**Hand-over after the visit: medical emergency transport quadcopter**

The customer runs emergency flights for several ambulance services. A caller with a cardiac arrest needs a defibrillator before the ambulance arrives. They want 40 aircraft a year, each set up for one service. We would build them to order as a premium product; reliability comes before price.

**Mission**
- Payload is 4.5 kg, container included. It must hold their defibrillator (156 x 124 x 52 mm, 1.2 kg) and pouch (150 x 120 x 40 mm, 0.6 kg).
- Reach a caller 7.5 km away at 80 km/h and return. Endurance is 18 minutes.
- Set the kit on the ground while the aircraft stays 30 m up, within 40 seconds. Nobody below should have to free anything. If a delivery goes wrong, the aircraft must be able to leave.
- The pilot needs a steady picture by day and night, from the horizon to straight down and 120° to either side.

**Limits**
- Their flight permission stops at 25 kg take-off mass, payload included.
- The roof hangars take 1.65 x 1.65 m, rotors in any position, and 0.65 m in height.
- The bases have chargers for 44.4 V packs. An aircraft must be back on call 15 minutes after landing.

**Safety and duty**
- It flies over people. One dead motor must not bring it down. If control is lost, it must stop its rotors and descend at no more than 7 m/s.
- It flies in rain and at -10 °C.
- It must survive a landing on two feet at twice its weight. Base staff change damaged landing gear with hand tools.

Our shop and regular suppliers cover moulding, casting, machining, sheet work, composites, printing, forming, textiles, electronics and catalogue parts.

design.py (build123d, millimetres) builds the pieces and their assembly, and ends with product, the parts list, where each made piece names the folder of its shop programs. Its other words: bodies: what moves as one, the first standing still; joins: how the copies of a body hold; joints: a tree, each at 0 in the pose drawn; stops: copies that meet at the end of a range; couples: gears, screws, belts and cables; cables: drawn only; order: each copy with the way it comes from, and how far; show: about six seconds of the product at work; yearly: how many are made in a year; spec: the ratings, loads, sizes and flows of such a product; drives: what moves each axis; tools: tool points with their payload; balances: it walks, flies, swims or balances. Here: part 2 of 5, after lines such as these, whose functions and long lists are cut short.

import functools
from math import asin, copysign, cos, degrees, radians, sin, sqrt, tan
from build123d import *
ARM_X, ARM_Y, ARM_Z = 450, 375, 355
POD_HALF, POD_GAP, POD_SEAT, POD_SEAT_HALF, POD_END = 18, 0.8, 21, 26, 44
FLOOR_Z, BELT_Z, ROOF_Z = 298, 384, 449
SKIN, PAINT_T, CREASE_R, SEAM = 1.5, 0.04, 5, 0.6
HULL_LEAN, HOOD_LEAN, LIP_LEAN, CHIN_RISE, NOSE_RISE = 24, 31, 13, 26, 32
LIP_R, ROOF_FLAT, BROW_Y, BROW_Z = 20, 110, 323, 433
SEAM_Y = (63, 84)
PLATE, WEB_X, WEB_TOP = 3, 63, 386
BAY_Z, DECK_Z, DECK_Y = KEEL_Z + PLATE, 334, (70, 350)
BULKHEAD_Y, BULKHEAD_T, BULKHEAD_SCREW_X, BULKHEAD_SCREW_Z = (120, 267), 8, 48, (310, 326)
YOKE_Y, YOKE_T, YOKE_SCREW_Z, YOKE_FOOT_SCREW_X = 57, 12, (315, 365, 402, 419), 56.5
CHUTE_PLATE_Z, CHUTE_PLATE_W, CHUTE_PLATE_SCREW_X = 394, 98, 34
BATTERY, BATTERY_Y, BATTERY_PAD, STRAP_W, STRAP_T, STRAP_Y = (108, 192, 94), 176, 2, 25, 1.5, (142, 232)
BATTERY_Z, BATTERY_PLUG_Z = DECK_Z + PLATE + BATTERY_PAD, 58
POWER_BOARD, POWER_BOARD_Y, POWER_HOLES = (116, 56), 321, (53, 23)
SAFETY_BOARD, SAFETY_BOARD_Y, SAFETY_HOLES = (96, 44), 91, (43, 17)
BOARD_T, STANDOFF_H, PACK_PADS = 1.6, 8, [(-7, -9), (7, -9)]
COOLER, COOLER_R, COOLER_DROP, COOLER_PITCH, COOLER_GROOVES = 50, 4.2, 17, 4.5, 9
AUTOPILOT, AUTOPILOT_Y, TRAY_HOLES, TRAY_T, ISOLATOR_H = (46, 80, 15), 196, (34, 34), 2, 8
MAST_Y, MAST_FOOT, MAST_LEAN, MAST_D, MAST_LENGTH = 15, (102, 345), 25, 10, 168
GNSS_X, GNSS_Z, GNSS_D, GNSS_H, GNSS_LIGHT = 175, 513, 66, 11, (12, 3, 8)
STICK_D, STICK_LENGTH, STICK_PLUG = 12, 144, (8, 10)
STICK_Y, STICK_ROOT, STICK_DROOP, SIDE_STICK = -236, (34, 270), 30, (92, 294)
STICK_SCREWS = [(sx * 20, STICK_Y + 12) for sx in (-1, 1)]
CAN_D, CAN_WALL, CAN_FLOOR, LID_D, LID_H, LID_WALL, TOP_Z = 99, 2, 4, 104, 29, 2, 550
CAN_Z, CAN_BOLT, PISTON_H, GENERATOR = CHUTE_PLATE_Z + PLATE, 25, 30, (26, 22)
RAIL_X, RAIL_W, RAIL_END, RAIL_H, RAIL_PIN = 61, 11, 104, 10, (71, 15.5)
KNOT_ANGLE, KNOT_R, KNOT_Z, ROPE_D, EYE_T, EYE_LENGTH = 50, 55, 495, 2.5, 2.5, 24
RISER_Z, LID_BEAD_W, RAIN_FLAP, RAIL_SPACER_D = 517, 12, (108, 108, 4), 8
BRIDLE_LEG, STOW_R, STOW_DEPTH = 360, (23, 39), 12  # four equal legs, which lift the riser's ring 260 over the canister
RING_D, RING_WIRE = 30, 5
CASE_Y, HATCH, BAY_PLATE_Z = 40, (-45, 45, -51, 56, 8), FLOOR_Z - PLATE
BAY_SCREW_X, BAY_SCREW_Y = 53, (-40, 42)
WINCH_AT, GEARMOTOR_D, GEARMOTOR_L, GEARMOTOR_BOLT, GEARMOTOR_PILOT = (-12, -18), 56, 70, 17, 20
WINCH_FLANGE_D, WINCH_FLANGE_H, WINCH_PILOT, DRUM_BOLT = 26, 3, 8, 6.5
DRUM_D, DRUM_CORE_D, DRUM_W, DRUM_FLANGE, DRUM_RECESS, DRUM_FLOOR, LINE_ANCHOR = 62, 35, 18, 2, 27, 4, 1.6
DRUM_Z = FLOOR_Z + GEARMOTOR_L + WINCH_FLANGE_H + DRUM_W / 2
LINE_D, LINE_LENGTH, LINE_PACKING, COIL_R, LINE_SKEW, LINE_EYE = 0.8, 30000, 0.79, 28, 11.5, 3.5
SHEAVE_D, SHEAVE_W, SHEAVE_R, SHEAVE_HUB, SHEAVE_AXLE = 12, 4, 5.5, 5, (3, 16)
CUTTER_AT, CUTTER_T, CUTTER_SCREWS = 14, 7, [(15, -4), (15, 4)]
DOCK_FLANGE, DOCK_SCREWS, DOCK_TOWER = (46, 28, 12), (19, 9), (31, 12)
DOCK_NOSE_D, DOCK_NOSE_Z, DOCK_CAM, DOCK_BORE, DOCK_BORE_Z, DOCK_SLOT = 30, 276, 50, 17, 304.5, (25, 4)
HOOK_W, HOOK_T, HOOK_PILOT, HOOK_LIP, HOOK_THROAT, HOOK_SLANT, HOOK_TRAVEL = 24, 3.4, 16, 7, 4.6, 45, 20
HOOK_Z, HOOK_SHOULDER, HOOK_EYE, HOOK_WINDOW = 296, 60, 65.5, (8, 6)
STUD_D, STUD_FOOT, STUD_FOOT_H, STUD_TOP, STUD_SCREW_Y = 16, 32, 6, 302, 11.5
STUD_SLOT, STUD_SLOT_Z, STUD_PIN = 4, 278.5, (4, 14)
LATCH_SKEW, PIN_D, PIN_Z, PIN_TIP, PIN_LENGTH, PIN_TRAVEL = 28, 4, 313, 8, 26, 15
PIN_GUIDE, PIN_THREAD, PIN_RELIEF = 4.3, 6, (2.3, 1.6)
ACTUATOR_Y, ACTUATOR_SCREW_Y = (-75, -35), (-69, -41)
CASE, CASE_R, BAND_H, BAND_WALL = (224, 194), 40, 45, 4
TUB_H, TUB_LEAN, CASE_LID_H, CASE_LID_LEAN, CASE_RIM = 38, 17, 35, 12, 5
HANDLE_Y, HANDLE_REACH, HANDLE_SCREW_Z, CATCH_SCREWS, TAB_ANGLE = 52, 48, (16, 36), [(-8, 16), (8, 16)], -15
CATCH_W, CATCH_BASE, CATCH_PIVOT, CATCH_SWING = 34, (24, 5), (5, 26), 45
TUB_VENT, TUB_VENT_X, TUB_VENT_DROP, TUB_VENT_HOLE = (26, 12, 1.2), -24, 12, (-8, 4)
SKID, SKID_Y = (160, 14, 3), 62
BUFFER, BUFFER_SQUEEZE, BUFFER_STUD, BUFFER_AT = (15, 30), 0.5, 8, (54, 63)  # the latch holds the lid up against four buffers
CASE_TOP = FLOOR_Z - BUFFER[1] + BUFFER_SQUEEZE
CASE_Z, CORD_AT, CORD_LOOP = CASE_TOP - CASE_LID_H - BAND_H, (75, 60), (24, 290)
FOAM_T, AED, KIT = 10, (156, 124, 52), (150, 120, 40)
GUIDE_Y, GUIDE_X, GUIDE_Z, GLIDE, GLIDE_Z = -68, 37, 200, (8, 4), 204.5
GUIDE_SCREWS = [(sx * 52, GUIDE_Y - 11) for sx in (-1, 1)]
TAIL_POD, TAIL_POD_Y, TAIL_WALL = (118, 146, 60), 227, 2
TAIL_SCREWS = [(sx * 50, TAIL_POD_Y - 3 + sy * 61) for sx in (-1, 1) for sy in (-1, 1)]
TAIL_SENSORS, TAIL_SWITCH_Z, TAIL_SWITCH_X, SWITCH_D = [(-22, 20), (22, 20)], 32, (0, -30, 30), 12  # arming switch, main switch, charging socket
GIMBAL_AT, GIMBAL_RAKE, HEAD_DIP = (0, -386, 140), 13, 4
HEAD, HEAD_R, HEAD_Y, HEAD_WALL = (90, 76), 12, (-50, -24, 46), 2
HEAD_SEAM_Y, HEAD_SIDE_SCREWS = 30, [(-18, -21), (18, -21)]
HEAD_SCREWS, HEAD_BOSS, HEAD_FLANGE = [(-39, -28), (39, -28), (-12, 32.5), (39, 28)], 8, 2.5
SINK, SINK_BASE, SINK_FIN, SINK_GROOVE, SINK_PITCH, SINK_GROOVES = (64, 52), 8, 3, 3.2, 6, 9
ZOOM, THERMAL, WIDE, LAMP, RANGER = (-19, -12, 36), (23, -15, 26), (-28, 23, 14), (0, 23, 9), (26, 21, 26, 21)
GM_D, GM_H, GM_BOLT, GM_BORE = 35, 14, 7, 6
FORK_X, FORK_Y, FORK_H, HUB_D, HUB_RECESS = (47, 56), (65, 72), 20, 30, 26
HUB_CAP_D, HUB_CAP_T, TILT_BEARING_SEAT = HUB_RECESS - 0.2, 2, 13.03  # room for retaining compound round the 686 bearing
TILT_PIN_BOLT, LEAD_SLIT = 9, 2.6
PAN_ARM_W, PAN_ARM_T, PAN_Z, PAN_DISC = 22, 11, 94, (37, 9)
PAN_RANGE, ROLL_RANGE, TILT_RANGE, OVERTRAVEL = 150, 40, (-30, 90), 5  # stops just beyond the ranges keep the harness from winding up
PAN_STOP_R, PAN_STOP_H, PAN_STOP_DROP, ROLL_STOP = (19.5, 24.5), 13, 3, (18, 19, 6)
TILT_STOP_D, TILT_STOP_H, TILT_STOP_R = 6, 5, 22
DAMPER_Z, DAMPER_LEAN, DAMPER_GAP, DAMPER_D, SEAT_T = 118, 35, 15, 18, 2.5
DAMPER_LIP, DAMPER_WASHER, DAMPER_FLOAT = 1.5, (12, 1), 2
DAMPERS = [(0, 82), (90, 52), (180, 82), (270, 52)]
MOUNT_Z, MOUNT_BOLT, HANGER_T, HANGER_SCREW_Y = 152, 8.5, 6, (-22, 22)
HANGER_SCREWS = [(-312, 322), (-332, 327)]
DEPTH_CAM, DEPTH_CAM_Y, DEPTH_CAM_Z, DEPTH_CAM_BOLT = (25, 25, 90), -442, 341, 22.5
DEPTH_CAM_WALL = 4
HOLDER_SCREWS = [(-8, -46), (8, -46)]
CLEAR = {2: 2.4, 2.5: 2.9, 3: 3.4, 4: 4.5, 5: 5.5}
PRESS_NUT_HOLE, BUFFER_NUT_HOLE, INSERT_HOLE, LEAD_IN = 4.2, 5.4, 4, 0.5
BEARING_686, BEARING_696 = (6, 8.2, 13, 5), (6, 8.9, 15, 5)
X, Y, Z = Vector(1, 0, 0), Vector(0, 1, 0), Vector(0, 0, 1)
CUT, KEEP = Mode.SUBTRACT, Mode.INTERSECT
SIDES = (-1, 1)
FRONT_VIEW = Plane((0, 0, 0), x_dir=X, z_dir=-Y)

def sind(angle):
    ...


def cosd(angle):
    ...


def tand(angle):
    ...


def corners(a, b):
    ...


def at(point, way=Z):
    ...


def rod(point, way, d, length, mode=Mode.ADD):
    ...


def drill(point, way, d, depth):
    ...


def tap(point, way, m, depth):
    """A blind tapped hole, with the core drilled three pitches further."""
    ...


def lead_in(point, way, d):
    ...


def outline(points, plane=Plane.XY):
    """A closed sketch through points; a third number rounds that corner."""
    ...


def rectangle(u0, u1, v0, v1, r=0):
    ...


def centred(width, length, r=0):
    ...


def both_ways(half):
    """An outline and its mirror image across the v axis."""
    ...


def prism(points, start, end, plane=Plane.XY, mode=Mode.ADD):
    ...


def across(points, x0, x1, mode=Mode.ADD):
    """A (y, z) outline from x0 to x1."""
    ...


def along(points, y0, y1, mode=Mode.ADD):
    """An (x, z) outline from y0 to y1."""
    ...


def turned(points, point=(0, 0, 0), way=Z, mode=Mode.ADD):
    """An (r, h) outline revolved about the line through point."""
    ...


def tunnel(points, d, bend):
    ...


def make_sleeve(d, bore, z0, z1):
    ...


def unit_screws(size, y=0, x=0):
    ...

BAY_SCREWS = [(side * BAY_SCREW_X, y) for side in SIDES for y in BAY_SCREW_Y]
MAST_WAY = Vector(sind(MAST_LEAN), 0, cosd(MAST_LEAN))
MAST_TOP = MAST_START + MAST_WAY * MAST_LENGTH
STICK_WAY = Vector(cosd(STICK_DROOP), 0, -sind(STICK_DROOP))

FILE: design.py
def make_antenna_cup():
    """About the middle of its top face."""
    end = MAST_TOP - Vector(GNSS_X, 0, GNSS_Z)
    neck = end - MAST_WAY * 16
    sections = [(Plane(neck, x_dir=Y, z_dir=MAST_WAY), 7), (Plane(neck + MAST_WAY * 7, x_dir=Y, z_dir=MAST_WAY), 7.6),
                (Plane((-2.5, 0, -16), x_dir=Y), 12), (Plane((-0.5, 0, -8), x_dir=Y), 17.5), (Plane((0, 0, 0), x_dir=Y), 19.5)]
    with BuildPart() as part:
        for plane, r in sections:
            with BuildSketch(plane):
                Circle(r)
        loft()
        drill(end, -MAST_WAY, MAST_D + 0.2, 20)
        lead_in(neck, MAST_WAY, MAST_D + 0.2)
        drill(end, MAST_WAY, 6, 14)
        turned([(0, -9), (10, -9), (15, 0), (0, 0)], mode=CUT)
    return part.part


def make_gnss_antenna():
    r = GNSS_D / 2
    with BuildPart() as part:
        turned([(0, 0), (r - 3, 0), (r, 2.5), (r, 8), (0, 8)])
        gnss_window(CUT)
    return part.part


def gnss_window(mode):
    width, low, high = GNSS_LIGHT
    prism(rectangle(GNSS_D / 2 - 3, GNSS_D, -width / 2, width / 2), low, high, mode=mode)


def make_gnss_light():
    with BuildPart() as part:
        rod((0, 0, 0), Z, GNSS_D, GNSS_H)
        gnss_window(KEEP)
    return part.part


def make_gnss_radome():
    r = GNSS_D / 2
    with BuildPart() as part:
        turned([(0, 8), (r, 8), (r - 2, GNSS_H - 1), (r - 12, GNSS_H), (0, GNSS_H)])
    return part.part


def make_stick_antenna():
    r, (d, depth) = STICK_D / 2, STICK_PLUG
    with BuildPart() as part:
        turned([(0, -depth), (d / 2, -depth), (d / 2, 0), (r - 1, 0), (r - 1, 14), (r, 20), (r, STICK_LENGTH, r - 0.5), (0, STICK_LENGTH)])
    return part.part


def make_stick_bracket():
    """Hangs from the hull's floor."""
    root = Vector(STICK_ROOT[0], 0, STICK_ROOT[1] - FLOOR_Z)
    up = Vector(sind(STICK_DROOP), 0, cosd(STICK_DROOP)) * 8
    with BuildPart() as part:
        along(both_ways([(26, 0), (26, -12), ((root + up).X, (root + up).Z, 1), ((root - up).X, (root - up).Z, 1), (8, -24, 4)]), -8, 8)
        prism(rectangle(-26, 26, -12, 18, 3), -4, 0)
        drill((0, 0, 0), -Z, 14, 12)
        drill((0, -8, -11), Y, 13, 16)
        for side in SIDES:
            point, way = Vector(side * root.X, 0, root.Z), Vector(-side * STICK_WAY.X, 0, -STICK_WAY.Z)
            drill(point, way, STICK_PLUG[0] + 0.2, STICK_PLUG[1] + 0.5)
            lead_in(point, way, STICK_PLUG[0] + 0.2)
            drill(point, way, 4, 38)
        for x, y in STICK_SCREWS:
            drill((x, y - STICK_Y, 0), -Z, CLEAR[3], 4)
    return part.part


# ---------------------------------------------------------------- parachute

CAN_H = TOP_Z - LID_WALL - CAN_Z
CAN_BEAD_Z = CAN_H - LID_H + 8
STOW_Z = CAN_Z + CAN_H - STOW_DEPTH
KNOT_WAY = Vector(cosd(KNOT_ANGLE), sind(KNOT_ANGLE), 0)
KNOT_VIEW = Plane((0, 0, 0), x_dir=KNOT_WAY, z_dir=KNOT_WAY.cross(Z))


def make_parachute_plate():
    with BuildPart() as part:
        prism(centred(CHUTE_PLATE_W, 2 * YOKE_Y + YOKE_T + 2, 6), 0, PLATE)
        for x, y in corners(CHUTE_PLATE_SCREW_X, YOKE_Y) + corners(CAN_BOLT, CAN_BOLT):
            drill((x, y, 0), Z, PRESS_NUT_HOLE, PLATE)
        drill((0, 0, 0), Z, 28, PLATE)
    return part.part


def make_canister():
    r, z = CAN_D / 2, CAN_BEAD_Z
    with BuildPart() as part:
        turned([(4, 0), (r - 0.5, 0), (r, 0.5), (r, z - 2.6), (r - 0.9, z - 1), (r - 0.9, z + 0.8), (r, z + 1.7), (r, CAN_H - 1), (r - 0.6, CAN_H), (r - CAN_WALL, CAN_H), (r - CAN_WALL, CAN_FLOOR), (4, CAN_FLOOR)])
        # the bridle's legs lie in this block's groove and in the rim's slot, and pull out upward
        low = ROOF_Z - CAN_Z + 3
        prism([(r - 1, low), (r + 11, low + 16), (r + 11, low + 49, 2), (r - 1, low + 49)], -6, 6, KNOT_VIEW)
        prism(rectangle(KNOT_R - 3, KNOT_R + 3, KNOT_Z - CAN_Z - 5, low + 50), -6, 6, KNOT_VIEW, CUT)
        prism(rectangle(r - 4, r + 1, RISER_Z - CAN_Z - 7, CAN_H), -3, 3, KNOT_VIEW, CUT)
        for x, y in corners(CAN_BOLT, CAN_BOLT):
            drill((x, y, 0), Z, CLEAR[3], CAN_FLOOR)
        for side in SIDES:
            drill((side * 8, 0, 0), Z, CLEAR[3], CAN_FLOOR)
    return part.part


def make_canister_lid():
    """Four short beads snap into the canister's groove; the gas charge pushes it off."""
    r, inner, z = LID_D / 2, CAN_D / 2 + 0.25, CAN_BEAD_Z - CAN_H
    low = LID_WALL - LID_H
    with BuildPart() as part:
        turned([(inner, z + 1.8), (inner - 0.75, z + 0.8), (inner - 0.95, z + 0.8), (inner - 0.95, z), (inner, z - 2.2), (inner + 1, z)])
        for x, y in corners(LID_BEAD_W / 2, LID_BEAD_W / 2):
            prism(rectangle(*sorted((x, 10 * x)), *sorted((y, 10 * y))), low, 0, mode=CUT)
        turned([(0, 0), (inner, 0), (inner, low), (r, low), (r, LID_WALL - 1), (r - 1, LID_WALL), (0, LID_WALL)])
    return part.part


def make_piston():
    """Stands on its skirt over the gas generator, and throws the canopy out"""
    r = CAN_D / 2 - CAN_WALL - 0.3
    with BuildPart() as part:
        turned([(r - 2, 0), (r - 0.5, 0), (r, 0.5), (r, PISTON_H - 0.5), (r - 0.5, PISTON_H), (0, PISTON_H), (0, PISTON_H - 3), (r - 2, PISTON_H - 3)])
    return part.part


def make_gas_generator():
    d, h = GENERATOR
    with BuildPart() as part:
        turned([(0, 0), (d / 2, 0), (d / 2, h - 6), (d / 4, h - 3), (d / 4, h), (0, h)])
        for side in SIDES:
            drill((side * 8, 0, 0), Z, 3, 7)
    return part.part


def make_canopy():
    """Packed with a hollow on top, where the rest of the bridle lies coiled"""
    r, h = CAN_D / 2 - CAN_WALL - 0.3, CAN_H - CAN_FLOOR - PISTON_H
    hollow = STOW_R[1] + 2 * ROPE_D
    with BuildPart() as part:
        turned([(0, 0), (r, 0, 8), (r, h, 1), (hollow, h, 1), (hollow, h - STOW_DEPTH, 1), (0, h - STOW_DEPTH)])
        prism(rectangle(STOW_R[1] - 8, r, h - (CAN_Z + CAN_H - RISER_Z) - 6, h), -5, 5, KNOT_VIEW, CUT)
    return part.part


def make_riser_ring():
    """It comes on the end of the canopy's riser; the bridle's four legs are swaged to it"""
    with BuildPart() as part:
        turned(rectangle(RING_D / 2 - RING_WIRE, RING_D / 2, 0, RING_WIRE, 2))
    return part.part


def make_bridle_rail():
    """Its tips reach over the hoods' inner edges and keep them down."""
    with BuildPart() as part:
        across(both_ways([(SEAM_Y[0] - 1, 0), (SEAM_Y[0] + 1, 0.2), (RAIL_END, 0.2), (RAIL_END, 3, 1), (87, 8, 8), (78, 22.5, 3), (64.5, 22.5, 3), (64, RAIL_H, 2.2)]), -RAIL_W / 2, RAIL_W / 2)
        for end in SIDES:
            drill((0, end * YOKE_Y, 0), Z, CLEAR[5], RAIL_H)
            drill((-RAIL_W / 2, end * RAIL_PIN[0], RAIL_PIN[1]), X, CLEAR[5], RAIL_W)
    return part.part


def make_bridle_eye():
    """Swaged on the end of a bridle leg."""
    with BuildPart() as part:
        rod((0, 0, 0), Z, 11, EYE_T)
        prism(rectangle(0, 9, -2.2, 2.2), 0, EYE_T)
        rod((7, 0, EYE_T + 0.3), X, 5.2, EYE_LENGTH - 7)
        drill((0, 0, 0), Z, 5.3, EYE_T)
    return part.part


# ---------------------------------------------------------------- winch and latch

LINE_AT = Pos(0, CASE_Y, FLOOR_Z)
LINE_PLAN, LATCH_PLAN = Rot(0, 0, LINE_SKEW), Rot(0, 0, LATCH_SKEW)
LINE_H = DRUM_Z - FLOOR_Z
SHEAVE_AT = LINE_PLAN * at((0, -SHEAVE_R, LINE_H - SHEAVE_R), X)
CUTTER_FACE = LINE_PLAN * Plane((0, -CUTTER_AT, LINE_H), x_dir=-Z, z_dir=-Y).location
WINCH_SCREWS = [(WINCH_AT[0] + x, WINCH_AT[1] + y) for x, y in corners(GEARMOTOR_BOLT, GEARMOTOR_BOLT)]
LATCH_SCREWS = [tuple((LINE_AT * LATCH_PLAN * Pos(0, y, 0)).position)[:2] for y in ACTUATOR_SCREW_Y]
DOCK_SPOTS = [(x, CASE_Y + y) for x, y in corners(*DOCK_SCREWS)]


def make_bay_plate():
    """Shuts the hatch, and carries winch, dock and latch: four screws let them all down, to change the line."""
    edge, ear = HATCH[1] + 1, BAY_SCREW_X + 7
    front, rear = BAY_SCREW_Y
    with BuildPart() as part:
        prism(both_ways([(edge, HATCH[2] - 4, 4), (ear, front - 6, 4), (ear, front + 6, 4), (edge, front + 8, 3),
                         (edge, rear - 16, 6), (ear, rear - 7, 4), (ear, rear + 8, 4), (edge, HATCH[3] + 4, 4)]), 0, PLATE)
        for x, y, d in [*[(*p, CLEAR[4]) for p in BAY_SCREWS], *[(*p, CLEAR[3]) for p in WINCH_SCREWS + LATCH_SCREWS + DOCK_SPOTS],
                        (*WINCH_AT, GEARMOTOR_PILOT + 0.3), (0, CASE_Y, DOCK_NOSE_D + 0.4)]:
            drill((x, y, 0), Z, d, PLATE)
    return part.part


def make_gearmotor():
    """Driver, brake, flat motor and gearhead, standing on the rear face."""
    r, pilot, bore = GEARMOTOR_D / 2, GEARMOTOR_PILOT / 2, WINCH_FLANGE_D / 2 + 0.05
    with BuildPart() as part:
        turned([(0, -2), (pilot - LEAD_IN, -2), (pilot, LEAD_IN - 2), (pilot, 0), (r, 0), (r, 50), (r - 3, 52), (r - 3, GEARMOTOR_L, 1),
                (bore, GEARMOTOR_L), (bore, GEARMOTOR_L - 8.1), (0, GEARMOTOR_L - 8.1)])
        for x, y in corners(GEARMOTOR_BOLT, GEARMOTOR_BOLT):
            drill((x, y, 0), Z, 3, 7)
    return part.part


def make_gearmotor_shaft():
    """The output flange, with the drum's pilot."""
    r, pilot, top = WINCH_FLANGE_D / 2, WINCH_PILOT / 2 - 0.02, GEARMOTOR_L + WINCH_FLANGE_H
    with BuildPart() as part:
        turned([(0, GEARMOTOR_L - 8), (r, GEARMOTOR_L - 8), (r, top), (pilot, top), (pilot, top + 2.5), (pilot - LEAD_IN, top + 3), (0, top + 3)])
        for x, y in corners(DRUM_BOLT, DRUM_BOLT):
            drill((x, y, top), -Z, 3, 8)
    return part.part


def make_drum():
    """About the middle of its barrel. The line passes through the barrel's wall to a knot in the open recess."""
    half, inner, core, r = DRUM_W / 2, DRUM_W / 2 - DRUM_FLANGE, DRUM_CORE_D / 2, DRUM_D / 2
    with BuildPart() as part:
        turned([(0, half), (r, half), (r, inner), (core, inner), (core, -inner), (r, -inner), (r, -half), (0, -half)])
        drill((0, 0, half), -Z, DRUM_RECESS, DRUM_W - DRUM_FLOOR)
        drill((0, 0, -half), Z, WINCH_PILOT, DRUM_FLOOR)
        lead_in((0, 0, -half), Z, WINCH_PILOT)
        for x, y in corners(DRUM_BOLT, DRUM_BOLT):
            drill((x, y, -half), Z, CLEAR[3], DRUM_FLOOR)
        drill((0, 0, 0), Y, LINE_ANCHOR, core)
    return part.part


def make_line_coil():
    return make_sleeve(2 * COIL_R, DRUM_CORE_D, DRUM_FLANGE - DRUM_W / 2, DRUM_W / 2 - DRUM_FLANGE)


def make_dock():
    """The hook's shoulders ride up its chisel nose and turn the case square while that is still under the guide's feet;
    the slot then leads the hook home. It also guides the latch pin, and carries sheave and cutter."""
    nose, r, (slot_w, slot_t) = DOCK_NOSE_Z - FLOOR_Z, DOCK_NOSE_D / 2, DOCK_SLOT
    valley, shoulder = nose + DOCK_BORE / 2 * tand(DOCK_CAM), HOOK_Z + HOOK_SHOULDER + 1.5 - FLOOR_Z
    half, thick, tip, head = DOCK_TOWER[0] / 2, DOCK_TOWER[1] / 2, shoulder + 11, Plane(LINE_PLAN)
    with BuildPart() as part:
        rod((0, 0, nose), Z, DOCK_NOSE_D, -nose)
        along([(0, nose), (2 * r, nose + 2 * r * tand(DOCK_CAM)), (-2 * r, nose + 2 * r * tand(DOCK_CAM))], -2 * r, 2 * r, KEEP)
        prism(centred(*DOCK_FLANGE[:2], 4), 0, DOCK_FLANGE[2])
        prism(centred(2 * half, 22, 3), 0, PIN_Z - FLOOR_Z + 7)
        along(both_ways([(half, 0), (half, shoulder + 3), (half - 4, tip + 3)]), -thick, thick)
        prism([(-CUTTER_AT, LINE_H + 2), (7, LINE_H + 2), (4, shoulder - 14), (-4, shoulder - 14), (-CUTTER_AT, shoulder)],
              -SHEAVE_AXLE[1] / 2, SHEAVE_AXLE[1] / 2, Plane((0, 0, 0), x_dir=head.y_dir, z_dir=head.x_dir))
        drill((0, 0, nose), Z, DOCK_BORE, DOCK_BORE_Z - DOCK_NOSE_Z)
        across(both_ways([(5, nose), (5, valley - 1), (slot_t / 2, valley + 4), (slot_t / 2, shoulder)]), -slot_w / 2, slot_w / 2, CUT)
        prism(centred(HOOK_PILOT + 1, slot_t), shoulder, tip, mode=CUT)
        drill((0, 0, 0), Z, 7, tip + 1)
        prism(rectangle(-SHEAVE_HUB / 2 - 0.1, SHEAVE_HUB / 2 + 0.1, -CUTTER_AT, 2), LINE_H - SHEAVE_R - SHEAVE_D / 2 - 1, LINE_H + 2, head, CUT)
        axle, latch, cutter = Plane(SHEAVE_AT), Plane(LATCH_PLAN).y_dir, Plane(CUTTER_FACE)
        drill(axle.origin - axle.z_dir * half, axle.z_dir, SHEAVE_AXLE[0] + 0.05, 2 * half)
        drill(Z * (PIN_Z - FLOOR_Z) - latch * 20, latch, PIN_GUIDE, 40)
        for spot in CUTTER_SCREWS:
            drill(cutter.from_local_coords(spot), -cutter.z_dir, 2.3, 7)
        for x, y in corners(*DOCK_SCREWS):
            drill((x, y, 0), Z, 2.3, DOCK_FLANGE[2])
    return part.part


def make_sheave():
    r, half, bore = SHEAVE_D / 2, SHEAVE_W / 2, SHEAVE_HUB / 2 + 0.05
    with BuildPart() as part:
        turned([(bore, -half), (r, -half), (r, 0.7 - half), (r - 1, 0), (r, half - 0.7), (r, half), (bore, half)])
    return part.part


def make_sheave_hub():
    return make_sleeve(SHEAVE_HUB, SHEAVE_AXLE[0], -SHEAVE_HUB / 2, SHEAVE_HUB / 2)


def make_line_cutter():
    """Only for a line that has snagged; its ceramic eye leads the line to the sheave."""
    with BuildPart() as part:
        prism(rectangle(-5, 19, -8, 8, 2), 0, CUTTER_T)
        for x, y in [(0, 0), *CUTTER_SCREWS]:
            drill((x, y, 0), Z, LINE_EYE, CUTTER_T)
    return part.part


def make_line_hook():
    """Flat, about the stud's pin. When the case stands and the line slackens, its weight slides it off down the slanted throat;
    as it rises again, the nose over the throat keeps the pin out."""
    half, pilot, seat = HOOK_W / 2, HOOK_PILOT / 2, (HOOK_THROAT - STUD_PIN[0]) / 2
    on_throat = lambda x: (x, seat + x * tand(HOOK_SLANT))
    window = PIN_Z + PIN_D / 2 - HOOK_Z
    with BuildPart() as part:
        prism([(0, -9, 6), (HOOK_LIP, HOOK_LIP - 9, 3), on_throat(HOOK_LIP), on_throat(half), (half, HOOK_SHOULDER, 1), (pilot, HOOK_SHOULDER), (pilot, HOOK_SHOULDER + 3, 3), (0, HOOK_EYE + 7, 4),
               (-pilot, HOOK_SHOULDER + 3, 3), (-pilot, HOOK_SHOULDER), (-half, HOOK_SHOULDER, 1), (-half, half - 9, 6)], 0, HOOK_T)
        with BuildSketch():
            SlotCenterPoint(on_throat(half), (0, seat), HOOK_THROAT)
        extrude(amount=HOOK_T, mode=CUT)
        prism(rectangle(-HOOK_WINDOW[0] / 2, HOOK_WINDOW[0] / 2, window - HOOK_WINDOW[1], window, 1.5), 0, HOOK_T, mode=CUT)
        drill((0, HOOK_EYE, 0), Z, LINE_EYE, HOOK_T)
        lead_in((0, HOOK_EYE, 0), Z, LINE_EYE)
        lead_in((0, HOOK_EYE, HOOK_T), -Z, LINE_EYE)
    return part.part


def make_latch_pin():
    r, (relief_d, relief_w) = PIN_D / 2, PIN_RELIEF
    with BuildPart() as part:
        turned([(0, -PIN_THREAD), (1.1, -PIN_THREAD), (1.5, 0.4 - PIN_THREAD), (1.5, -relief_w), (relief_d / 2, -relief_w), (relief_d / 2, 0),
                (r, 0), (r, PIN_LENGTH - 1), (r - 0.6, PIN_LENGTH), (0, PIN_LENGTH)])
    return part.part


ROD_END_Y = PIN_TIP - PIN_LENGTH


def make_actuator():
    """About the rod's axis, at the case's rear face."""
    length, below = ACTUATOR_Y[1] - ACTUATOR_Y[0], PIN_Z - FLOOR_Z
    with BuildPart() as part:
        along(rectangle(-7, 7, -below, 5, 1.5), 0, length)
        drill((0, length, 0), -Y, 5.1, 30)
        for y in ACTUATOR_SCREW_Y:
            drill((0, y - ACTUATOR_Y[0], -below), Z, 3, 6)
    return part.part


def make_actuator_rod():
    with BuildPart() as part:
        rod((0, 0, 0), -Z, 5, ROD_END_Y - ACTUATOR_Y[1] + 30 - PIN_TRAVEL)
        drill((0, 0, 0), -Z, 3, 8)
    return part.part


# ---------------------------------------------------------------- payload case, about the middle of the band's lower face

def case_plan(inset):
    return centred(CASE[0] - 2 * inset, CASE[1] - 2 * inset, CASE_R - inset)


@functools.cache
def case_dome(height, lean, edge, inset, flange=0):
    """A formed dome on its flange, which lies at z = SKIN - inset."""
    base, top = SKIN - inset, height - inset
    wall = lambda z: CASE_RIM + inset / cosd(lean) + z * tand(lean)
    with BuildPart() as part:
        extrude(outline(case_plan(wall(base)), Plane.XY.offset(base)), top - base, dir=Z, taper=lean)
        fillet(part.faces().sort_by(Axis.Z)[-1].edges(), edge - inset)
        prism(case_plan(-flange), base - 10, base)
        fillet([e for e in part.faces().filter_by(Plane.XY).sort_by(Axis.Z)[1].inner_wires()[0].edges()], 1.5 + inset)
    return part.part


def case_shell(height, lean, edge):
    add(case_dome(height, lean, edge, 0))
    add(case_dome(height, lean, edge, SKIN, 20), mode=CUT)
    split(bisect_by=Plane.XY, keep=Keep.TOP)


TUB_FORM, CASE_LID_FORM = (TUB_H, TUB_LEAN, 9), (CASE_LID_H, CASE_LID_LEAN, 14)
LID_HOLES = [*[(0, end * STUD_SCREW_Y, CLEAR[4]) for end in SIDES], *[(x, y, 3.6) for x, y in corners(*CORD_AT)]]


# on the tub's front wall, as the tub is formed: bottom up
TUB_VENT_FACE = Plane((TUB_VENT_X, CASE[1] / 2 - CASE_RIM - TUB_VENT_DROP * tand(TUB_LEAN), TUB_VENT_DROP), x_dir=X, z_dir=(0, cosd(TUB_LEAN), sind(TUB_LEAN)))
TUB_VENT_MOUTH = TUB_VENT_FACE.origin + X * TUB_VENT_HOLE[0]


def make_case_tub():
    with BuildPart() as part:
        case_shell(*TUB_FORM)
        drill(TUB_VENT_MOUTH, -TUB_VENT_FACE.z_dir, TUB_VENT_HOLE[1], SKIN + 1)
    return part.part


def make_case_vent():
    with BuildPart() as part:
        prism(centred(*TUB_VENT[:2], 2), 0, TUB_VENT[2])
        drill((TUB_VENT_HOLE[0], 0, 0), Z, TUB_VENT_HOLE[1], TUB_VENT[2])
    return part.part


def make_case_lid():
    with BuildPart() as part:
        case_shell(*CASE_LID_FORM)
        for x, y, d in LID_HOLES:
            drill((x, y, 0), Z, d, CASE_LID_H)
    return part.part


TAB_WAY = Vector(cosd(TAB_ANGLE), sind(TAB_ANGLE), 0)
TAB_AT = Vector(CASE[0] / 2 - CASE_R, CASE_R - CASE[1] / 2, 0) + TAB_WAY * (CASE_R + 1)


def make_case_band():
    with BuildPart() as part:
        prism(case_plan(0), 0, BAND_H)
        prism(rectangle(-6, 6, 0, BAND_H), -3, 0, Plane(TAB_AT, x_dir=Z.cross(TAB_WAY), z_dir=TAB_WAY))
        prism(case_plan(BAND_WALL), 12, BAND_H, mode=CUT)
        # the ledge, and the spigot that centres the tub
        prism(case_plan(8.4), -3, 0)
        extrude(outline(case_plan(BAND_WALL), Plane.XY.offset(12)), 9, dir=-Z, taper=35, mode=CUT)
        prism(case_plan(10.3), -3, 4, mode=CUT)
        for side in SIDES:
            for y, z in CATCH_SCREWS:
                drill((side * CASE[0] / 2, y, z), -side * X, INSERT_HOLE, BAND_WALL)
            for y, z in ((end * HANDLE_Y, z) for end in SIDES for z in HANDLE_SCREW_Z):
                drill((side * CASE[0] / 2, y, z), -side * X, 3.2, BAND_WALL)
    return part.part


def make_case_handle():
    top = BAND_H + 8
    with BuildPart() as part:
        for y in (-HANDLE_Y, HANDLE_Y):
            along([(0, 3), (4, 3), (HANDLE_REACH, top - 7), (HANDLE_REACH, top), (0, top)], y - 4, y + 4)
            for z in HANDLE_SCREW_Z:
                drill((0, y, z), X, 2.3, 12)
        along(rectangle(HANDLE_REACH - 16, HANDLE_REACH, top - 7, top), -HANDLE_Y, HANDLE_Y)
    return part.part


def make_case_catch():
    """The catch's base, with the lever's pivots."""
    (width, thick), (x, z) = CATCH_BASE, CATCH_PIVOT
    with BuildPart() as part:
        along(rectangle(0, thick, 8, z), -width / 2, width / 2)
        rod((x, -width / 2, z), Y, 7, width)
        rod((x, -CATCH_W / 2, z), Y, 4, CATCH_W)
        for y, z in CATCH_SCREWS:
            drill((0, y, z), X, 3.2, thick)
    return part.part


def make_catch_lever():
    """Hooks under the tub's flange; pulled out past its spring's centre, it lets the tub go."""
    (x, z), inner = CATCH_PIVOT, CATCH_BASE[0] / 2 + 0.1
    with BuildPart() as part:
        along([(1, -SKIN), (-3.5, -SKIN), (-3.5, -6), (12, -6, 2), (12, z + 4, 3), (1, z + 4, 3.9)], -CATCH_W / 2, CATCH_W / 2)
        along(rectangle(0, 9, 5, z + 4), -inner, inner, CUT)
        drill((x, -CATCH_W / 2, z), Y, 4.1, CATCH_W)
        for y, z in CATCH_SCREWS:
            drill((9, y, z), X, 6.2, 3)
    return part.part


def make_pull_tab():
    with BuildPart() as part:
        prism(rectangle(-5.5, 5.5, -16, 62, 2), 0, 2)
    return part.part


def make_case_skid():
    with BuildPart() as part:
        prism(centred(*SKID[:2], 4), 0, SKID[2])
    return part.part


def make_case_bridge():
    """Spreads the stud's pull over the lid"""
    with BuildPart() as part:
        prism(centred(170, 140, 20), 0, PLATE)
        for x, y, d in LID_HOLES:
            drill((x, y, 0), Z, d, PLATE)
        for x, y in corners(44, 35):
            prism(rectangle(x - 30, x + 30, y - 24, y + 24, 12), 0, PLATE, mode=CUT)
    return part.part


STUD_H = STUD_TOP - CASE_TOP


def make_case_stud():
    """A fork: the hook lies in its slot, under the cross pin, and turns the case with it"""
    r, foot = STUD_D / 2, STUD_FOOT / 2
    with BuildPart() as part:
        turned([(0, 0), (foot, 0), (foot, STUD_FOOT_H), (r, STUD_FOOT_H), (r, STUD_H - 1.5), (r - 1.5, STUD_H), (0, STUD_H)])
        prism(centred(2 * STUD_D, STUD_SLOT), STUD_SLOT_Z - CASE_TOP, STUD_H, mode=CUT)
        drill((0, -r, HOOK_Z - CASE_TOP), Y, STUD_PIN[0], STUD_D)
        for end in SIDES:
            drill((0, end * STUD_SCREW_Y, 0), Z, 4, STUD_FOOT_H)
    return part.part


def make_buffer():
    with BuildPart() as part:
        turned([(0, -BUFFER_STUD), (2, -BUFFER_STUD), (2, 0), (BUFFER[0] / 2, 0), (BUFFER[0] / 2, BUFFER[1], 1.5), (0, BUFFER[1])])
    return part.part


def make_foam_pad():
    with BuildPart() as part:
        prism(centred(*AED[:2], 20), 0, FOAM_T)
        drill((0, 0, 0), Z, STUD_FOOT + 2, FOAM_T)
    return part.part


def make_box(size, r, edge):
    with BuildPart() as part:
        prism(centred(*size[:2], r), 0, size[2])
        fillet(part.faces().sort_by(Axis.Z)[-1].edges(), edge)
    return part.part


def make_case_guide():
    """Fends the rising case off the antennas; hangs from the hull's floor."""
    drop = GUIDE_Z - FLOOR_Z
    half = [(GUIDE_X + 8, 0), (GUIDE_X + 8, drop + 14), (GUIDE_X + 4, drop + 10), (GUIDE_X + 4, drop, 2), (GUIDE_X - 4, drop, 2), (GUIDE_X - 4, drop + 12, 2)]
    with BuildPart() as part:
        along(both_ways(half), -7, 4)
        along(both_ways([(GUIDE_X - 7, -6, 3), (GUIDE_X - 7, drop + 34), (12, drop + 34), (12, drop + 22)]), -7, 4, CUT)
        prism(rectangle(-58, 58, -26, 4), -6, 0)
        for side in SIDES:
            across([(-7, -6), (-26, -6), (-7, -50)], *sorted((side * GUIDE_X, side * (GUIDE_X + 8))))
        for x, y in GUIDE_SCREWS:
            drill((x, y - GUIDE_Y, 0), -Z, CLEAR[3], 4)
            drill((x, y - GUIDE_Y, -4), -Z, 6.4, 2)
        for side in SIDES:
            drill((side * GUIDE_X, -7, GLIDE_Z - FLOOR_Z), Y, CLEAR[3], 11)
    return part.part


# ---------------------------------------------------------------- supply and avionics

def make_battery():
    with BuildPart() as part:
        along(rectangle(-BATTERY[0] / 2, BATTERY[0] / 2, 0, BATTERY[2], 5), -BATTERY[1] / 2, BATTERY[1] / 2)
        along(rectangle(-14, 14, BATTERY_PLUG_Z - 7, BATTERY_PLUG_Z + 7, 6), BATTERY[1] / 2 - 12, BATTERY[1] / 2, CUT)
    return part.part


def make_battery_plug():
    with BuildPart() as part:
        along(centred(28.04, 14.04, 6), -12, 10)
    return part.part


def make_battery_pad():
    with BuildPart() as part:
        prism(centred(BATTERY[0] - 1, BATTERY[1] - 20, 4), 0, BATTERY_PAD)
        prism(centred(72, 134, 10), 0, BATTERY_PAD, mode=CUT)
        for side in SIDES:
            drill((side * BULKHEAD_SCREW_X, BULKHEAD_Y[0] - BATTERY_Y, 0), Z, 7, BATTERY_PAD)
    return part.part


def make_battery_strap():
    half, top, t = BATTERY[0] / 2, PLATE + BATTERY_PAD + BATTERY[2], STRAP_T
    with BuildPart() as part:
        along([(-half - t, -t, t), (half + t, -t, t), (half + t, top + t, 5 + t), (-half - t, top + t, 5 + t)], -STRAP_W / 2, STRAP_W / 2)
        along([(-half, 0), (half, 0), (half, top, 5), (-half, top, 5)], -STRAP_W, STRAP_W, CUT)
        prism(centred(22, STRAP_W + 4, 2), top + t, top + t + 4)
    return part.part


def make_board(size, holes, wires=()):
    with BuildPart() as part:
        prism(centred(*size), 0, BOARD_T)
        for x, y in corners(*holes):
            drill((x, y, 0), Z, 3.2, BOARD_T)
        for x, y in wires:
            drill((x, y, 0), Z, 4.4, BOARD_T)
    return part.part


def make_power_board():
    return make_board(POWER_BOARD, POWER_HOLES, PACK_PADS)


def make_safety_board():
    return make_board(SAFETY_BOARD, SAFETY_HOLES)


def make_unit(size, cooler=False):
    """A boxed unit with four tapped holes underneath and a row of sockets in each end; the cooler stands out of the belly, in the airstream."""
    with BuildPart() as part:
        prism(centred(*size[:2], 3), 0, size[2])
        for x, y in unit_screws(size):
            drill((x, y, 0), Z, 3, 8)
        for end in SIDES:
            with Locations((0, end * size[1] / 2, size[2] / 2 + 1)):
                with GridLocations(9, 0, 3, 1):
                    Box(7, 1, 5, mode=CUT)
        if cooler:
            prism(centred(COOLER, COOLER, COOLER_R), -COOLER_DROP, 0)
            with Locations((0, 0, -COOLER_DROP)):
                with GridLocations(COOLER_PITCH, 0, COOLER_GROOVES, 1):
                    Box(3, COOLER, 2 * (COOLER_DROP - PLATE - SKIN), mode=CUT)
    return part.part


def make_autopilot_tray():
    with BuildPart() as part:
        prism(centred(2 * TRAY_HOLES[0] + 14, 2 * TRAY_HOLES[1] + 14, 7), 0, TRAY_T)
        for x, y in corners(*TRAY_HOLES) + unit_screws(AUTOPILOT):
            drill((x, y, 0), Z, CLEAR[3], TRAY_T)
        prism(centred(30, 44, 8), 0, TRAY_T, mode=CUT)
    return part.part


def make_isolator():
    with BuildPart() as part:
        turned([(1.5, 0), (5, 0), (5, 1.5), (4, ISOLATOR_H / 2), (5, ISOLATOR_H - 1.5), (5, ISOLATOR_H), (1.5, ISOLATOR_H), (1.5, 4.3), (0, 4.3), (0, 3.7), (1.5, 3.7)])
    return part.part


def make_tail_pod():
    """Holds the landing camera, the rangefinder, both switches and the charging socket; about the middle of its bottom face."""
    w, l, h = TAIL_POD
    with BuildPart() as part:
        prism(centred(w, l, 8), 0, h)
        chamfer(part.faces().sort_by(Axis.Z)[0].edges(), 1)
        prism(centred(w - 2 * TAIL_WALL, l - 2 * TAIL_WALL, 6), TAIL_WALL, h, mode=CUT)
        for x, y in TAIL_SCREWS:
            rod((x, y - TAIL_POD_Y, TAIL_WALL), Z, 13, h - TAIL_WALL)
            turned([(0, 0), (3.75, 0), (3.75, h - 4), (CLEAR[3] / 2, h - 4), (CLEAR[3] / 2, h), (0, h)], (x, y - TAIL_POD_Y, 0), mode=CUT)
        for x, y in TAIL_SENSORS:
            prism(rectangle(x - 17, x + 17, y - 17, y + 17, 4), TAIL_WALL, 10)
            prism(rectangle(x - 15.2, x + 15.2, y - 15.2, y + 15.2, 2), TAIL_WALL, 10, mode=CUT)
            drill((x, y, 0), Z, 20, TAIL_WALL)
        for x in TAIL_SWITCH_X:
            drill((x, l / 2, TAIL_SWITCH_Z), -Y, SWITCH_D + 0.4, TAIL_WALL)
        prism(centred(8, 10), h - 8, h, Plane((-34, -l / 2, 0)), CUT)
    return part.part


def make_down_sensor():
    with BuildPart() as part:
        prism(centred(30, 30, 2), 0, 24)
        rod((0, 0, 0), -Z, 18, TAIL_WALL)
    return part.part

def make_arming_switch():
    with BuildPart() as part:
        turned([(0, -14), (SWITCH_D / 2, -14), (SWITCH_D / 2, 0), (8.5, 0), (8, 2), (4.5, 2), (4.5, 4, 1), (0, 4)])
        prism(centred(6, 0.6), -19, -14)
    return part.part


def make_charging_socket():
    """With its cap on."""
    with BuildPart() as part:
        turned([(0, -14), (SWITCH_D / 2, -14), (SWITCH_D / 2, 0), (8.5, 0), (8.5, 2), (7, 2), (7, 9, 1), (0, 9)])
        prism(centred(6, 3), -19, -14)
    return part.part


def make_switch_nut():
    with BuildPart() as part:
        with BuildSketch():
            RegularPolygon(7.5, 6, major_radius=False)
            Circle(SWITCH_D / 2, mode=CUT)
        extrude(amount=3)
    return part.part


# ---------------------------------------------------------------- gimbal, about the point where its axes cross

GIMBAL = Pos(GIMBAL_AT) * Rot(-GIMBAL_RAKE, 0, 0)
ROLL_BACK = FORK_Y[1] + GM_H
SPIDER_Z, SPIDER_T = PAN_Z + GM_H, 5
FORK_LEAD = [(FORK_X[0] - 3, 0, 0), (52, 0, 0), (52, 68.5, 0), (0, 68.5, 0), (0, FORK_Y[1] + 5, 0)]
ARM_LEAD = [(0, ROLL_BACK - 3, 0), (0, ROLL_BACK + 6, 0), (0, ROLL_BACK + 6, 49), (0, 32, PAN_Z - 5), (0, 0, PAN_Z - 5), (0, 0, PAN_Z + 3)]


def in_gimbal(*point):
    return (GIMBAL * Pos(*point)).position


def make_gimbal_stator():
    with BuildPart() as part:
        turned([(GM_BORE / 2, 0), (GM_D / 2, 0), (GM_D / 2, 5), (14, 5), (14, 8.5), (5, 8.5), (5, GM_H - 1), (GM_BORE / 2, GM_H - 1)])
        for x, y in corners(GM_BOLT, GM_BOLT):
            drill((x, y, 0), Z, 2.5, 4.6)
    return part.part


def make_gimbal_rotor():
    with BuildPart() as part:
        turned([(5.03, 8.6), (14.4, 8.6), (14.4, 5.4), (GM_D / 2, 5.4), (GM_D / 2, GM_H), (5.03, GM_H)])
        for x, y in corners(GM_BOLT, GM_BOLT):
            drill((x, y, GM_H), -Z, 2.5, 4.6)
    return part.part


def motor_screw_holes(point, way, depth):
    """Four counterbored holes from a gimbal motor's face outward."""
    face = Plane(point, z_dir=way)
    for spot in corners(GM_BOLT, GM_BOLT):
        drill(face.from_local_coords(spot), way, CLEAR[2.5], 2.5)
        drill(face.from_local_coords((*spot, 2.5)), way, 5.2, depth - 2.5)


def pan_stop(facing, z0, z1):
    """A lug behind (1) or before (-1) the pan motor: the arm's meets the lower spider's at either end"""
    half = (180 - PAN_RANGE - OVERTRAVEL) / 2
    prism(both_ways([(r * sind(half), facing * r * cosd(half)) for r in PAN_STOP_R]), z0, z1)


def make_pan_arm():
    back, (disc_d, disc_t), (stop_w, stop_l, stop_h) = ROLL_BACK + PAN_ARM_T, PAN_DISC, ROLL_STOP
    stop_z = (FORK_H + stop_w * sind(ROLL_RANGE + OVERTRAVEL)) / 2 / cosd(ROLL_RANGE + OVERTRAVEL)
    with BuildPart() as part:
        across([(0, PAN_Z), (36, PAN_Z, 8), (back, 53, 10), (back, 0), (ROLL_BACK, 0), (ROLL_BACK, 43, 5), (26, PAN_Z - disc_t - 1, 5), (0, PAN_Z - disc_t - 1)], -PAN_ARM_W / 2, PAN_ARM_W / 2)
        fillet([e for side in (0, -1) for e in part.faces().sort_by(Axis.X)[side].edges() if e.center().Y > 1 and e.center().Z > 1], 1.5)
        turned([(0, 0), (disc_d / 2, 0), (disc_d / 2, disc_t + 1.5, 2), (0, disc_t + 1.5)], (0, 0, PAN_Z), -Z)
        turned([(0, 0), (disc_d / 2, 0), (disc_d / 2, PAN_ARM_T + 0.5, 2), (0, PAN_ARM_T + 0.5)], (0, ROLL_BACK, 0), Y)
        pan_stop(1, PAN_Z, PAN_Z + PAN_STOP_H)
        # the fork's bar meets this block at either end of its roll
        along(rectangle(-stop_w / 2, stop_w / 2, stop_z, stop_z + stop_h), ROLL_BACK - stop_l, ROLL_BACK)
        tunnel(ARM_LEAD, 4.5, 7.5)
        # the harness is laid in through this slit
        across([(ROLL_BACK - 3, 0), *[p[1:] for p in ARM_LEAD[1:-1]], (0, 60)], -LEAD_SLIT / 2, LEAD_SLIT / 2, CUT)
        motor_screw_holes((0, 0, PAN_Z), -Z, 14)
        motor_screw_holes((0, ROLL_BACK, 0), Y, 14)
    return part.part


def make_fork():
    (x0, x1), (y0, y1) = FORK_X, FORK_Y
    with BuildPart() as part:
        prism(both_ways([(x1, y1, 11), (x1, 0), (x0, 0), (x0, y0, 5)]), -FORK_H / 2, FORK_H / 2)
        rod((0, y0, 0), Y, GM_D, y1 - y0)
        for side in SIDES:
            turned([(0, 0), (HUB_D / 2, 0), (HUB_D / 2, x1 - x0 + 1), (0, x1 - x0 + 1)], (side * x0, 0, 0), side * X)
            drill((side * (x1 + 1), 0, 0), -side * X, HUB_RECESS, 1.5)
        drill((-x0, 0, 0), -X, 8, x1 - x0)
        lead_in((0.5 - x1, 0, 0), X, 8)
        tunnel(FORK_LEAD, 4, 7.5)
        # the harness is laid in through this slit
        prism([*[p[:2] for p in FORK_LEAD[:2]], (*FORK_LEAD[2][:2], 7.5), FORK_LEAD[3][:2], (0, y0 - 5)], -LEAD_SLIT / 2, LEAD_SLIT / 2, mode=CUT)
        for end in SIDES:
            drill((0.5 - x1, 0, end * TILT_PIN_BOLT), X, 1.8, 6)
        motor_screw_holes((x0, 0, 0), X, 12)
        motor_screw_holes((0, y1, 0), -Y, y1 - y0)
    return part.part


HUB_CAP = [(HUB_CAP_D / 2, 0), (HUB_CAP_D / 2, HUB_CAP_T - 0.5), (HUB_CAP_D / 2 - 0.5, HUB_CAP_T), (0, HUB_CAP_T)]
TILT_SEAT = HEAD[0] / 2 - FORK_X[1] + 0.5
TILT_PIN = [(0, TILT_SEAT - 5.5), (2.6, TILT_SEAT - 5.5), (2.99, TILT_SEAT - 5.1), (2.99, TILT_SEAT), (3.9, TILT_SEAT), (3.9, 0), *HUB_CAP]


def make_hub_cap():
    with BuildPart() as part:
        turned([(0, 0), *HUB_CAP])
    return part.part


def make_tilt_pin():
    """The idle side's journal, in one with its cap; z points outward. Two screws hold it"""
    with BuildPart() as part:
        turned(TILT_PIN)
        for end in SIDES:
            drill((end * TILT_PIN_BOLT, 0, 0), Z, CLEAR[2], HUB_CAP_T)
    return part.part


def head_section(inset):
    return centred(HEAD[0] - 2 * inset, HEAD[1] - 2 * inset, HEAD_R - inset)


def hollow_head(y0, y1):
    """The cavity, round four screw bosses that run out into the wall."""
    with BuildSketch(FRONT_VIEW.offset(-y1)) as cavity:
        RectangleRounded(HEAD[0] - 2 * HEAD_WALL, HEAD[1] - 2 * HEAD_WALL, HEAD_R - HEAD_WALL)
        for x, z in HEAD_SCREWS:
            out = copysign(HEAD_R, x) * (abs(x) > HEAD[0] / 2 - HEAD_R)
            with Locations((x + out, z + copysign(HEAD_R, z))):
                RectangleRounded(HEAD_BOSS + 2 * abs(out), HEAD_BOSS + 2 * HEAD_R, 3.5, mode=CUT)
    extrude(cavity.sketch, y1 - y0, dir=-Y, mode=CUT)


def make_head_front():
    face, joint, _ = HEAD_Y
    with BuildPart() as part:
        along(head_section(0), face, joint)
        fillet(part.faces().sort_by(Axis.Y)[0].edges(), 2.5)
        chamfer(part.faces().sort_by(Axis.Y)[-1].edges(), 0.6)
        hollow_head(face + 12, joint)
        for (x, z, d), mouth, depth, bezel in ((ZOOM, 46, 5, 3), (THERMAL, 35, 8, 1), (WIDE, 17, 2, 3), (LAMP, 11, 1, 1)):
            turned([(0, 0), (mouth / 2 + 1.7, 0), (mouth / 2 + 1.7, -bezel + 0.5), (mouth / 2 + 1.2, -bezel), (0, -bezel)], (x, face, z), Y)
            turned([(0, -bezel), (mouth / 2, -bezel), (d / 2 + 0.1, depth), (d / 2 + 0.1, 12), (0, 12)], (x, face, z), Y, CUT)
        for x, z in HEAD_SCREWS:
            drill((x, joint, z), -Y, 1.8, 8)
        x, z, w, h = RANGER
        along(rectangle(x - w / 2 - 0.15, x + w / 2 + 0.15, z - h / 2 - 0.15, z + h / 2 + 0.15, 3), face, face + 12.4, CUT)
    return part.part


def make_head_rear():
    _, joint, back = HEAD_Y
    side, floor, ledge = HEAD[0] / 2, FORK_X[0] - GM_H, back - SINK_BASE - HEAD_WALL
    beside_arm = degrees(asin((FORK_H + TILT_STOP_D) / 2 / TILT_STOP_R))
    with BuildPart() as part:
        along(head_section(0), joint, HEAD_SEAM_Y)
        along(head_section(0.6), HEAD_SEAM_Y, back)
        chamfer(part.faces().sort_by(Axis.Y)[-1].edges(), 3.5)
        across([(joint, HEAD[1] / 2 - 1), (joint, HEAD[1] / 2), (joint + 3, HEAD[1] / 2 + 3), (16, HEAD[1] / 2 + 3), (22, HEAD[1] / 2 - 1)], -33, 14)
        hollow_head(joint, ledge)
        along(centred(SINK[0] + 0.6, SINK[1] + 0.6, 3.3), back - SINK_BASE, back, CUT)
        along(centred(SINK[0] - 6, SINK[1] - 6, 2), ledge, back, CUT)
        for way, (y, z) in ((X * s, spot) for s in SIDES for spot in HEAD_SIDE_SCREWS):
            seat = way * (side - 2) + Vector(0, y, z)
            across(rectangle(y - 3.5, y + 3.5, z - 5, z + 3.5), *sorted(((seat + way).X, (seat - way * 6).X)))
            drill(seat, way, 4.8, 2)
            drill(seat, -way, 1.8, 6)
        for x, z in HEAD_SCREWS:
            turned([(1.2, 0), (1.2, HEAD_FLANGE), (2.5, HEAD_FLANGE), (2.5, back - joint), (0, back - joint), (0, 0)], (x, joint, z), Y, CUT)
        rod((floor - 2.5, 0, 0), X, GM_D + 5, side - floor + 1.5)
        drill((floor, 0, 0), X, GM_D + 1.2, GM_H)
        drill((floor, 0, 0), -X, GM_BORE + 1, 2.5)
        rod((1 - side, 0, 0), X, 27, 5.5)
        drill((-side, 0, 0), X, TILT_BEARING_SEAT, BEARING_686[3])
        lead_in((-side, 0, 0), X, TILT_BEARING_SEAT)
        drill((-side, 0, 0), X, 10.5, 7)
        for y, z in corners(GM_BOLT, GM_BOLT):
            drill((floor, y, z), -X, CLEAR[2.5], 2.5)
            drill((-side, y, z), X, 4.2, 7)
        # two pins meet the fork's idle arm at the ends of the tilt
        for end, tilt in zip((-1, 1), TILT_RANGE):
            angle = -(GIMBAL_RAKE + tilt + end * (OVERTRAVEL + beside_arm))
            rod((-side, TILT_STOP_R * cosd(angle), TILT_STOP_R * sind(angle)), -X, TILT_STOP_D, TILT_STOP_H)
    return part.part


def make_head_heat_sink():
    """Shuts the head's back, sheds the cameras' heat, and balances the lenses about the tilt axis"""
    with BuildPart() as part:
        prism(centred(*SINK, 3), 0, SINK_BASE + SINK_FIN)
        with Locations((0, 0, SINK_BASE + SINK_FIN)):
            with GridLocations(SINK_PITCH, 0, SINK_GROOVES, 1):
                Box(SINK_GROOVE, SINK[1], 2 * SINK_FIN, mode=CUT)
    return part.part


def make_lens_module(d, length):
    """z from the glass inward."""
    with BuildPart() as part:
        turned([(0, 0.3), (d / 2 - 1.5, 1), (d / 2 - 1.5, 0), (d / 2, 0), (d / 2, length), (0, length)])
    return part.part


def make_ranger():
    with BuildPart() as part:
        prism(centred(*RANGER[2:], 3), 0, 12)
        prism(rectangle(-11, 7, -8, 8, 2), 12, 24)
    return part.part


def make_gimbal_controller():
    with BuildPart() as part:
        prism(centred(40, 36, 2), 0, 6)
    return part.part


def damper_place(angle, radius):
    return Rot(0, 0, angle) * Pos(radius, 0, DAMPER_Z) * Rot(0, DAMPER_LEAN, 0)


def spider_arms(side, hub_z, root):
    """Four arms from the hub to the seats under (-1) or over (1) the dampers."""
    way, flat = Vector(sind(DAMPER_LEAN), cosd(DAMPER_LEAN)), Vector(-cosd(DAMPER_LEAN), sind(DAMPER_LEAN))
    for angle, radius in DAMPERS:
        low = Vector(radius, DAMPER_Z) + way * (side * (DAMPER_GAP + SEAT_T) / 2 - SEAT_T / 2)
        high = low + way * SEAT_T
        points = [(12, hub_z), *[(p.X, p.Y) for p in (low + flat * 11.5, low, high, high + flat * 12.5)], (12, hub_z + root)]
        turn = Vector(cosd(angle), sind(angle), 0)
        prism(points, -5, 5, Plane((0, 0, 0), x_dir=turn, z_dir=turn.cross(Z)))
        with Locations(damper_place(angle, radius) * Pos(0, 0, side * (DAMPER_GAP + SEAT_T) / 2)):
            Cylinder(DAMPER_D / 2, SEAT_T)
            Cylinder(4, SEAT_T, mode=CUT)


def make_lower_spider():
    with BuildPart() as part:
        rod((0, 0, SPIDER_Z), Z, 40, SPIDER_T)
        spider_arms(-1, SPIDER_Z, SPIDER_T)
        rod((19, -16, SPIDER_Z), Z, 19, 14)
        pan_stop(-1, SPIDER_Z - PAN_STOP_DROP, SPIDER_Z + SPIDER_T)
        drill((0, 0, SPIDER_Z), Z, GM_BORE + 2, 10)
        motor_screw_holes((0, 0, SPIDER_Z), Z, 10)
    return part.part


def make_upper_spider():
    with BuildPart() as part:
        rod((0, 0, 129), Z, 34, MOUNT_Z - 129)
        spider_arms(1, 129, 7)
        drill((0, 0, 125), Z, 12, 30)
        for x, y in corners(MOUNT_BOLT, MOUNT_BOLT):
            drill((x, y, MOUNT_Z), -Z, 2.3, 12)
    return part.part


DAMPER_END = DAMPER_GAP / 2 + SEAT_T + DAMPER_LIP


def make_damper():
    """Its upper end grips the safety bolt, which passes freely through the rest."""
    seat, top = DAMPER_GAP / 2, DAMPER_GAP / 2 + SEAT_T
    waist = [(4, top), (4, seat), (6.5, seat), (DAMPER_D / 2 + 1, 0, 11), (6.5, -seat), (4, -seat), (4, -top)]
    with BuildPart() as part:
        turned([(1.5, DAMPER_END), (4.5, DAMPER_END), (5.5, top), *waist, (5.5, -top), (4.5, -DAMPER_END), (2.5, -DAMPER_END), (2.5, seat), (1.5, seat)])
    return part.part


def make_gimbal_plate():
    with BuildPart() as part:
        prism(both_ways([(15, -54, 4), (17, -32, 5), (WEB_X + 3, -30, 4), (WEB_X + 3, 34, 4)]), 0, PLATE)
        for side in SIDES:
            prism(rectangle(*sorted((side * 22, side * 50)), -20, 24, 6), 0, PLATE, mode=CUT)
        drill((0, 0, 0), Z, 12, PLATE)
        for x, y in corners(MOUNT_BOLT, MOUNT_BOLT) + HOLDER_SCREWS + [(side * (WEB_X - HANGER_T / 2), y) for side in SIDES for y in HANGER_SCREW_Y]:
            drill((x, y, 0), Z, CLEAR[3], PLATE)
    return part.part


HANGER_AT = in_gimbal(0, 0, MOUNT_Z + PLATE)


def make_hanger():
    """About the middle of its lower edge, which slopes with the gimbal."""
    o, half = HANGER_AT, HANGER_T / 2
    edge = lambda y: (y * cosd(GIMBAL_RAKE), -y * sind(GIMBAL_RAKE))
    top = DECK_Z - 1.5 - o.Z
    with BuildPart() as part:
        across([edge(-30), edge(34), (-306 - o.Y, 4, 3), (-306 - o.Y, top, 3), (-378 - o.Y, top, 3)], -half, half)
        across([(-17, 13, 3.5), (14, 7, 3.5), (-17, 34, 3.5)], -half, half, CUT)
        for y, z in HANGER_SCREWS:
            drill((-half, y - o.Y, z - o.Z), X, 3, HANGER_T)
        for y in HANGER_SCREW_Y:
            tap((0, *edge(y)), (0, sind(GIMBAL_RAKE), cosd(GIMBAL_RAKE)), 3, 8)
    return part.part


DEPTH_CAM_AT = Vector(0, DEPTH_CAM_Y + DEPTH_CAM[1], DEPTH_CAM_Z)


def make_camera_holder():
    """About the middle of the depth camera's back."""
    o, (w, depth, h) = DEPTH_CAM_AT, DEPTH_CAM
    seat = lambda y: tuple(in_gimbal(0, y, MOUNT_Z + PLATE) - o)[1:]
    lip = lambda z: (-ARM_Y - LIP_R / cosd(LIP_LEAN) - (z - ARM_Z) * tand(LIP_LEAN) - 0.8 - o.Y, z - o.Z)
    with BuildPart() as part:
        along(rectangle(-15.5, 15.5, -h / 2 - 3, h / 2 + 5, 12), -depth + 7, 12)
        along(rectangle(-12, 12, -h / 2 - 12, -h / 2 + 3, 2), -12, 8)
        across([(8, seat(-58)[1]), seat(-56), seat(-36), (seat(-36)[0], -14), (33, -8), lip(348), lip(374), (8, 40)], -15, 15)
        across([(12, -26), (23, -26), (33, -8), lip(348), lip(372), (12, 34)], -24, 24)
        along(rectangle(-w / 2 - 0.3, w / 2 + 0.3, -h / 2 - 0.3, h / 2 + 0.3, w / 2), -depth, 0, CUT)
        across([tuple(in_gimbal(0, y, z) - o)[1:] for y, z in ((-55, MOUNT_Z + PLATE), (-20, MOUNT_Z + PLATE), (-20, MOUNT_Z - 8), (-55, MOUNT_Z - 8))], -20, 20, CUT)
        for z in (-DEPTH_CAM_BOLT, DEPTH_CAM_BOLT):
            drill((0, 0, z), Y, CLEAR[3], DEPTH_CAM_WALL)
            drill((0, DEPTH_CAM_WALL, z), Y, 6.4, 40)
        for x, y in HOLDER_SCREWS:
            drill(in_gimbal(x, y, MOUNT_Z + PLATE) - o, (0, sind(GIMBAL_RAKE), cosd(GIMBAL_RAKE)), 2.3, 10)
        across(rectangle(-9.5, -2.5, -14.5, -1.5, 2), -16, 0, CUT)
    return part.part


def make_depth_camera():
    w, depth, h = DEPTH_CAM
    with BuildPart() as part:
        along(rectangle(-w / 2, w / 2, -h / 2, h / 2, w / 2 - 0.1), -depth, 0)
        fillet(part.faces().sort_by(Axis.Y)[0].edges(), 1)
        along(rectangle(-w / 2 + 2.5, w / 2 - 2.5, -h / 2 + 2.5, h / 2 - 2.5, w / 2 - 2.6), -depth, 2 - depth, CUT)
        for z in (-DEPTH_CAM_BOLT, DEPTH_CAM_BOLT):
            drill((0, 0, z), -Y, 3, 5)
    return part.part


def make_depth_camera_window():
    w, depth, h = DEPTH_CAM
    with BuildPart() as part:
        along(rectangle(-w / 2 + 2.5, w / 2 - 2.5, -h / 2 + 2.5, h / 2 - 2.5, w / 2 - 2.6), -depth, 2 - depth)
        for z, d in ((32, 8), (-10, 9), (-32, 6)):
            drill((0, -depth, z), Y, d, 0.8)
    return part.part


# ---------------------------------------------------------------- where the copies stand

HALF_TURN, OVER = Rot(0, 0, 180), Rot(180, 0, 0)
PAIR = [HALF_TURN, Location()]  # front and rear, or left and right
BELT, CASE_AT, HEAD_AT = Pos(0, 0, BELT_Z), Pos(0, CASE_Y, CASE_Z), GIMBAL * Rot(HEAD_DIP, 0, 0)
POD_NAMES = ["front left", "rear left", "front right", "rear right"]
PODS = [Pos(x, y, ARM_Z) * PAIR[x > 0] for x, y in corners(ARM_X, ARM_Y)]
HALVES = [pod * turn for pod in PODS for turn in (Location(), OVER)]
MOTORS = [half * Pos(0, 0, POD_SEAT) for half in HALVES]
ROTOR_NAMES = [f"{pod} {level} rotor" for pod in POD_NAMES for level in ("upper", "lower")]
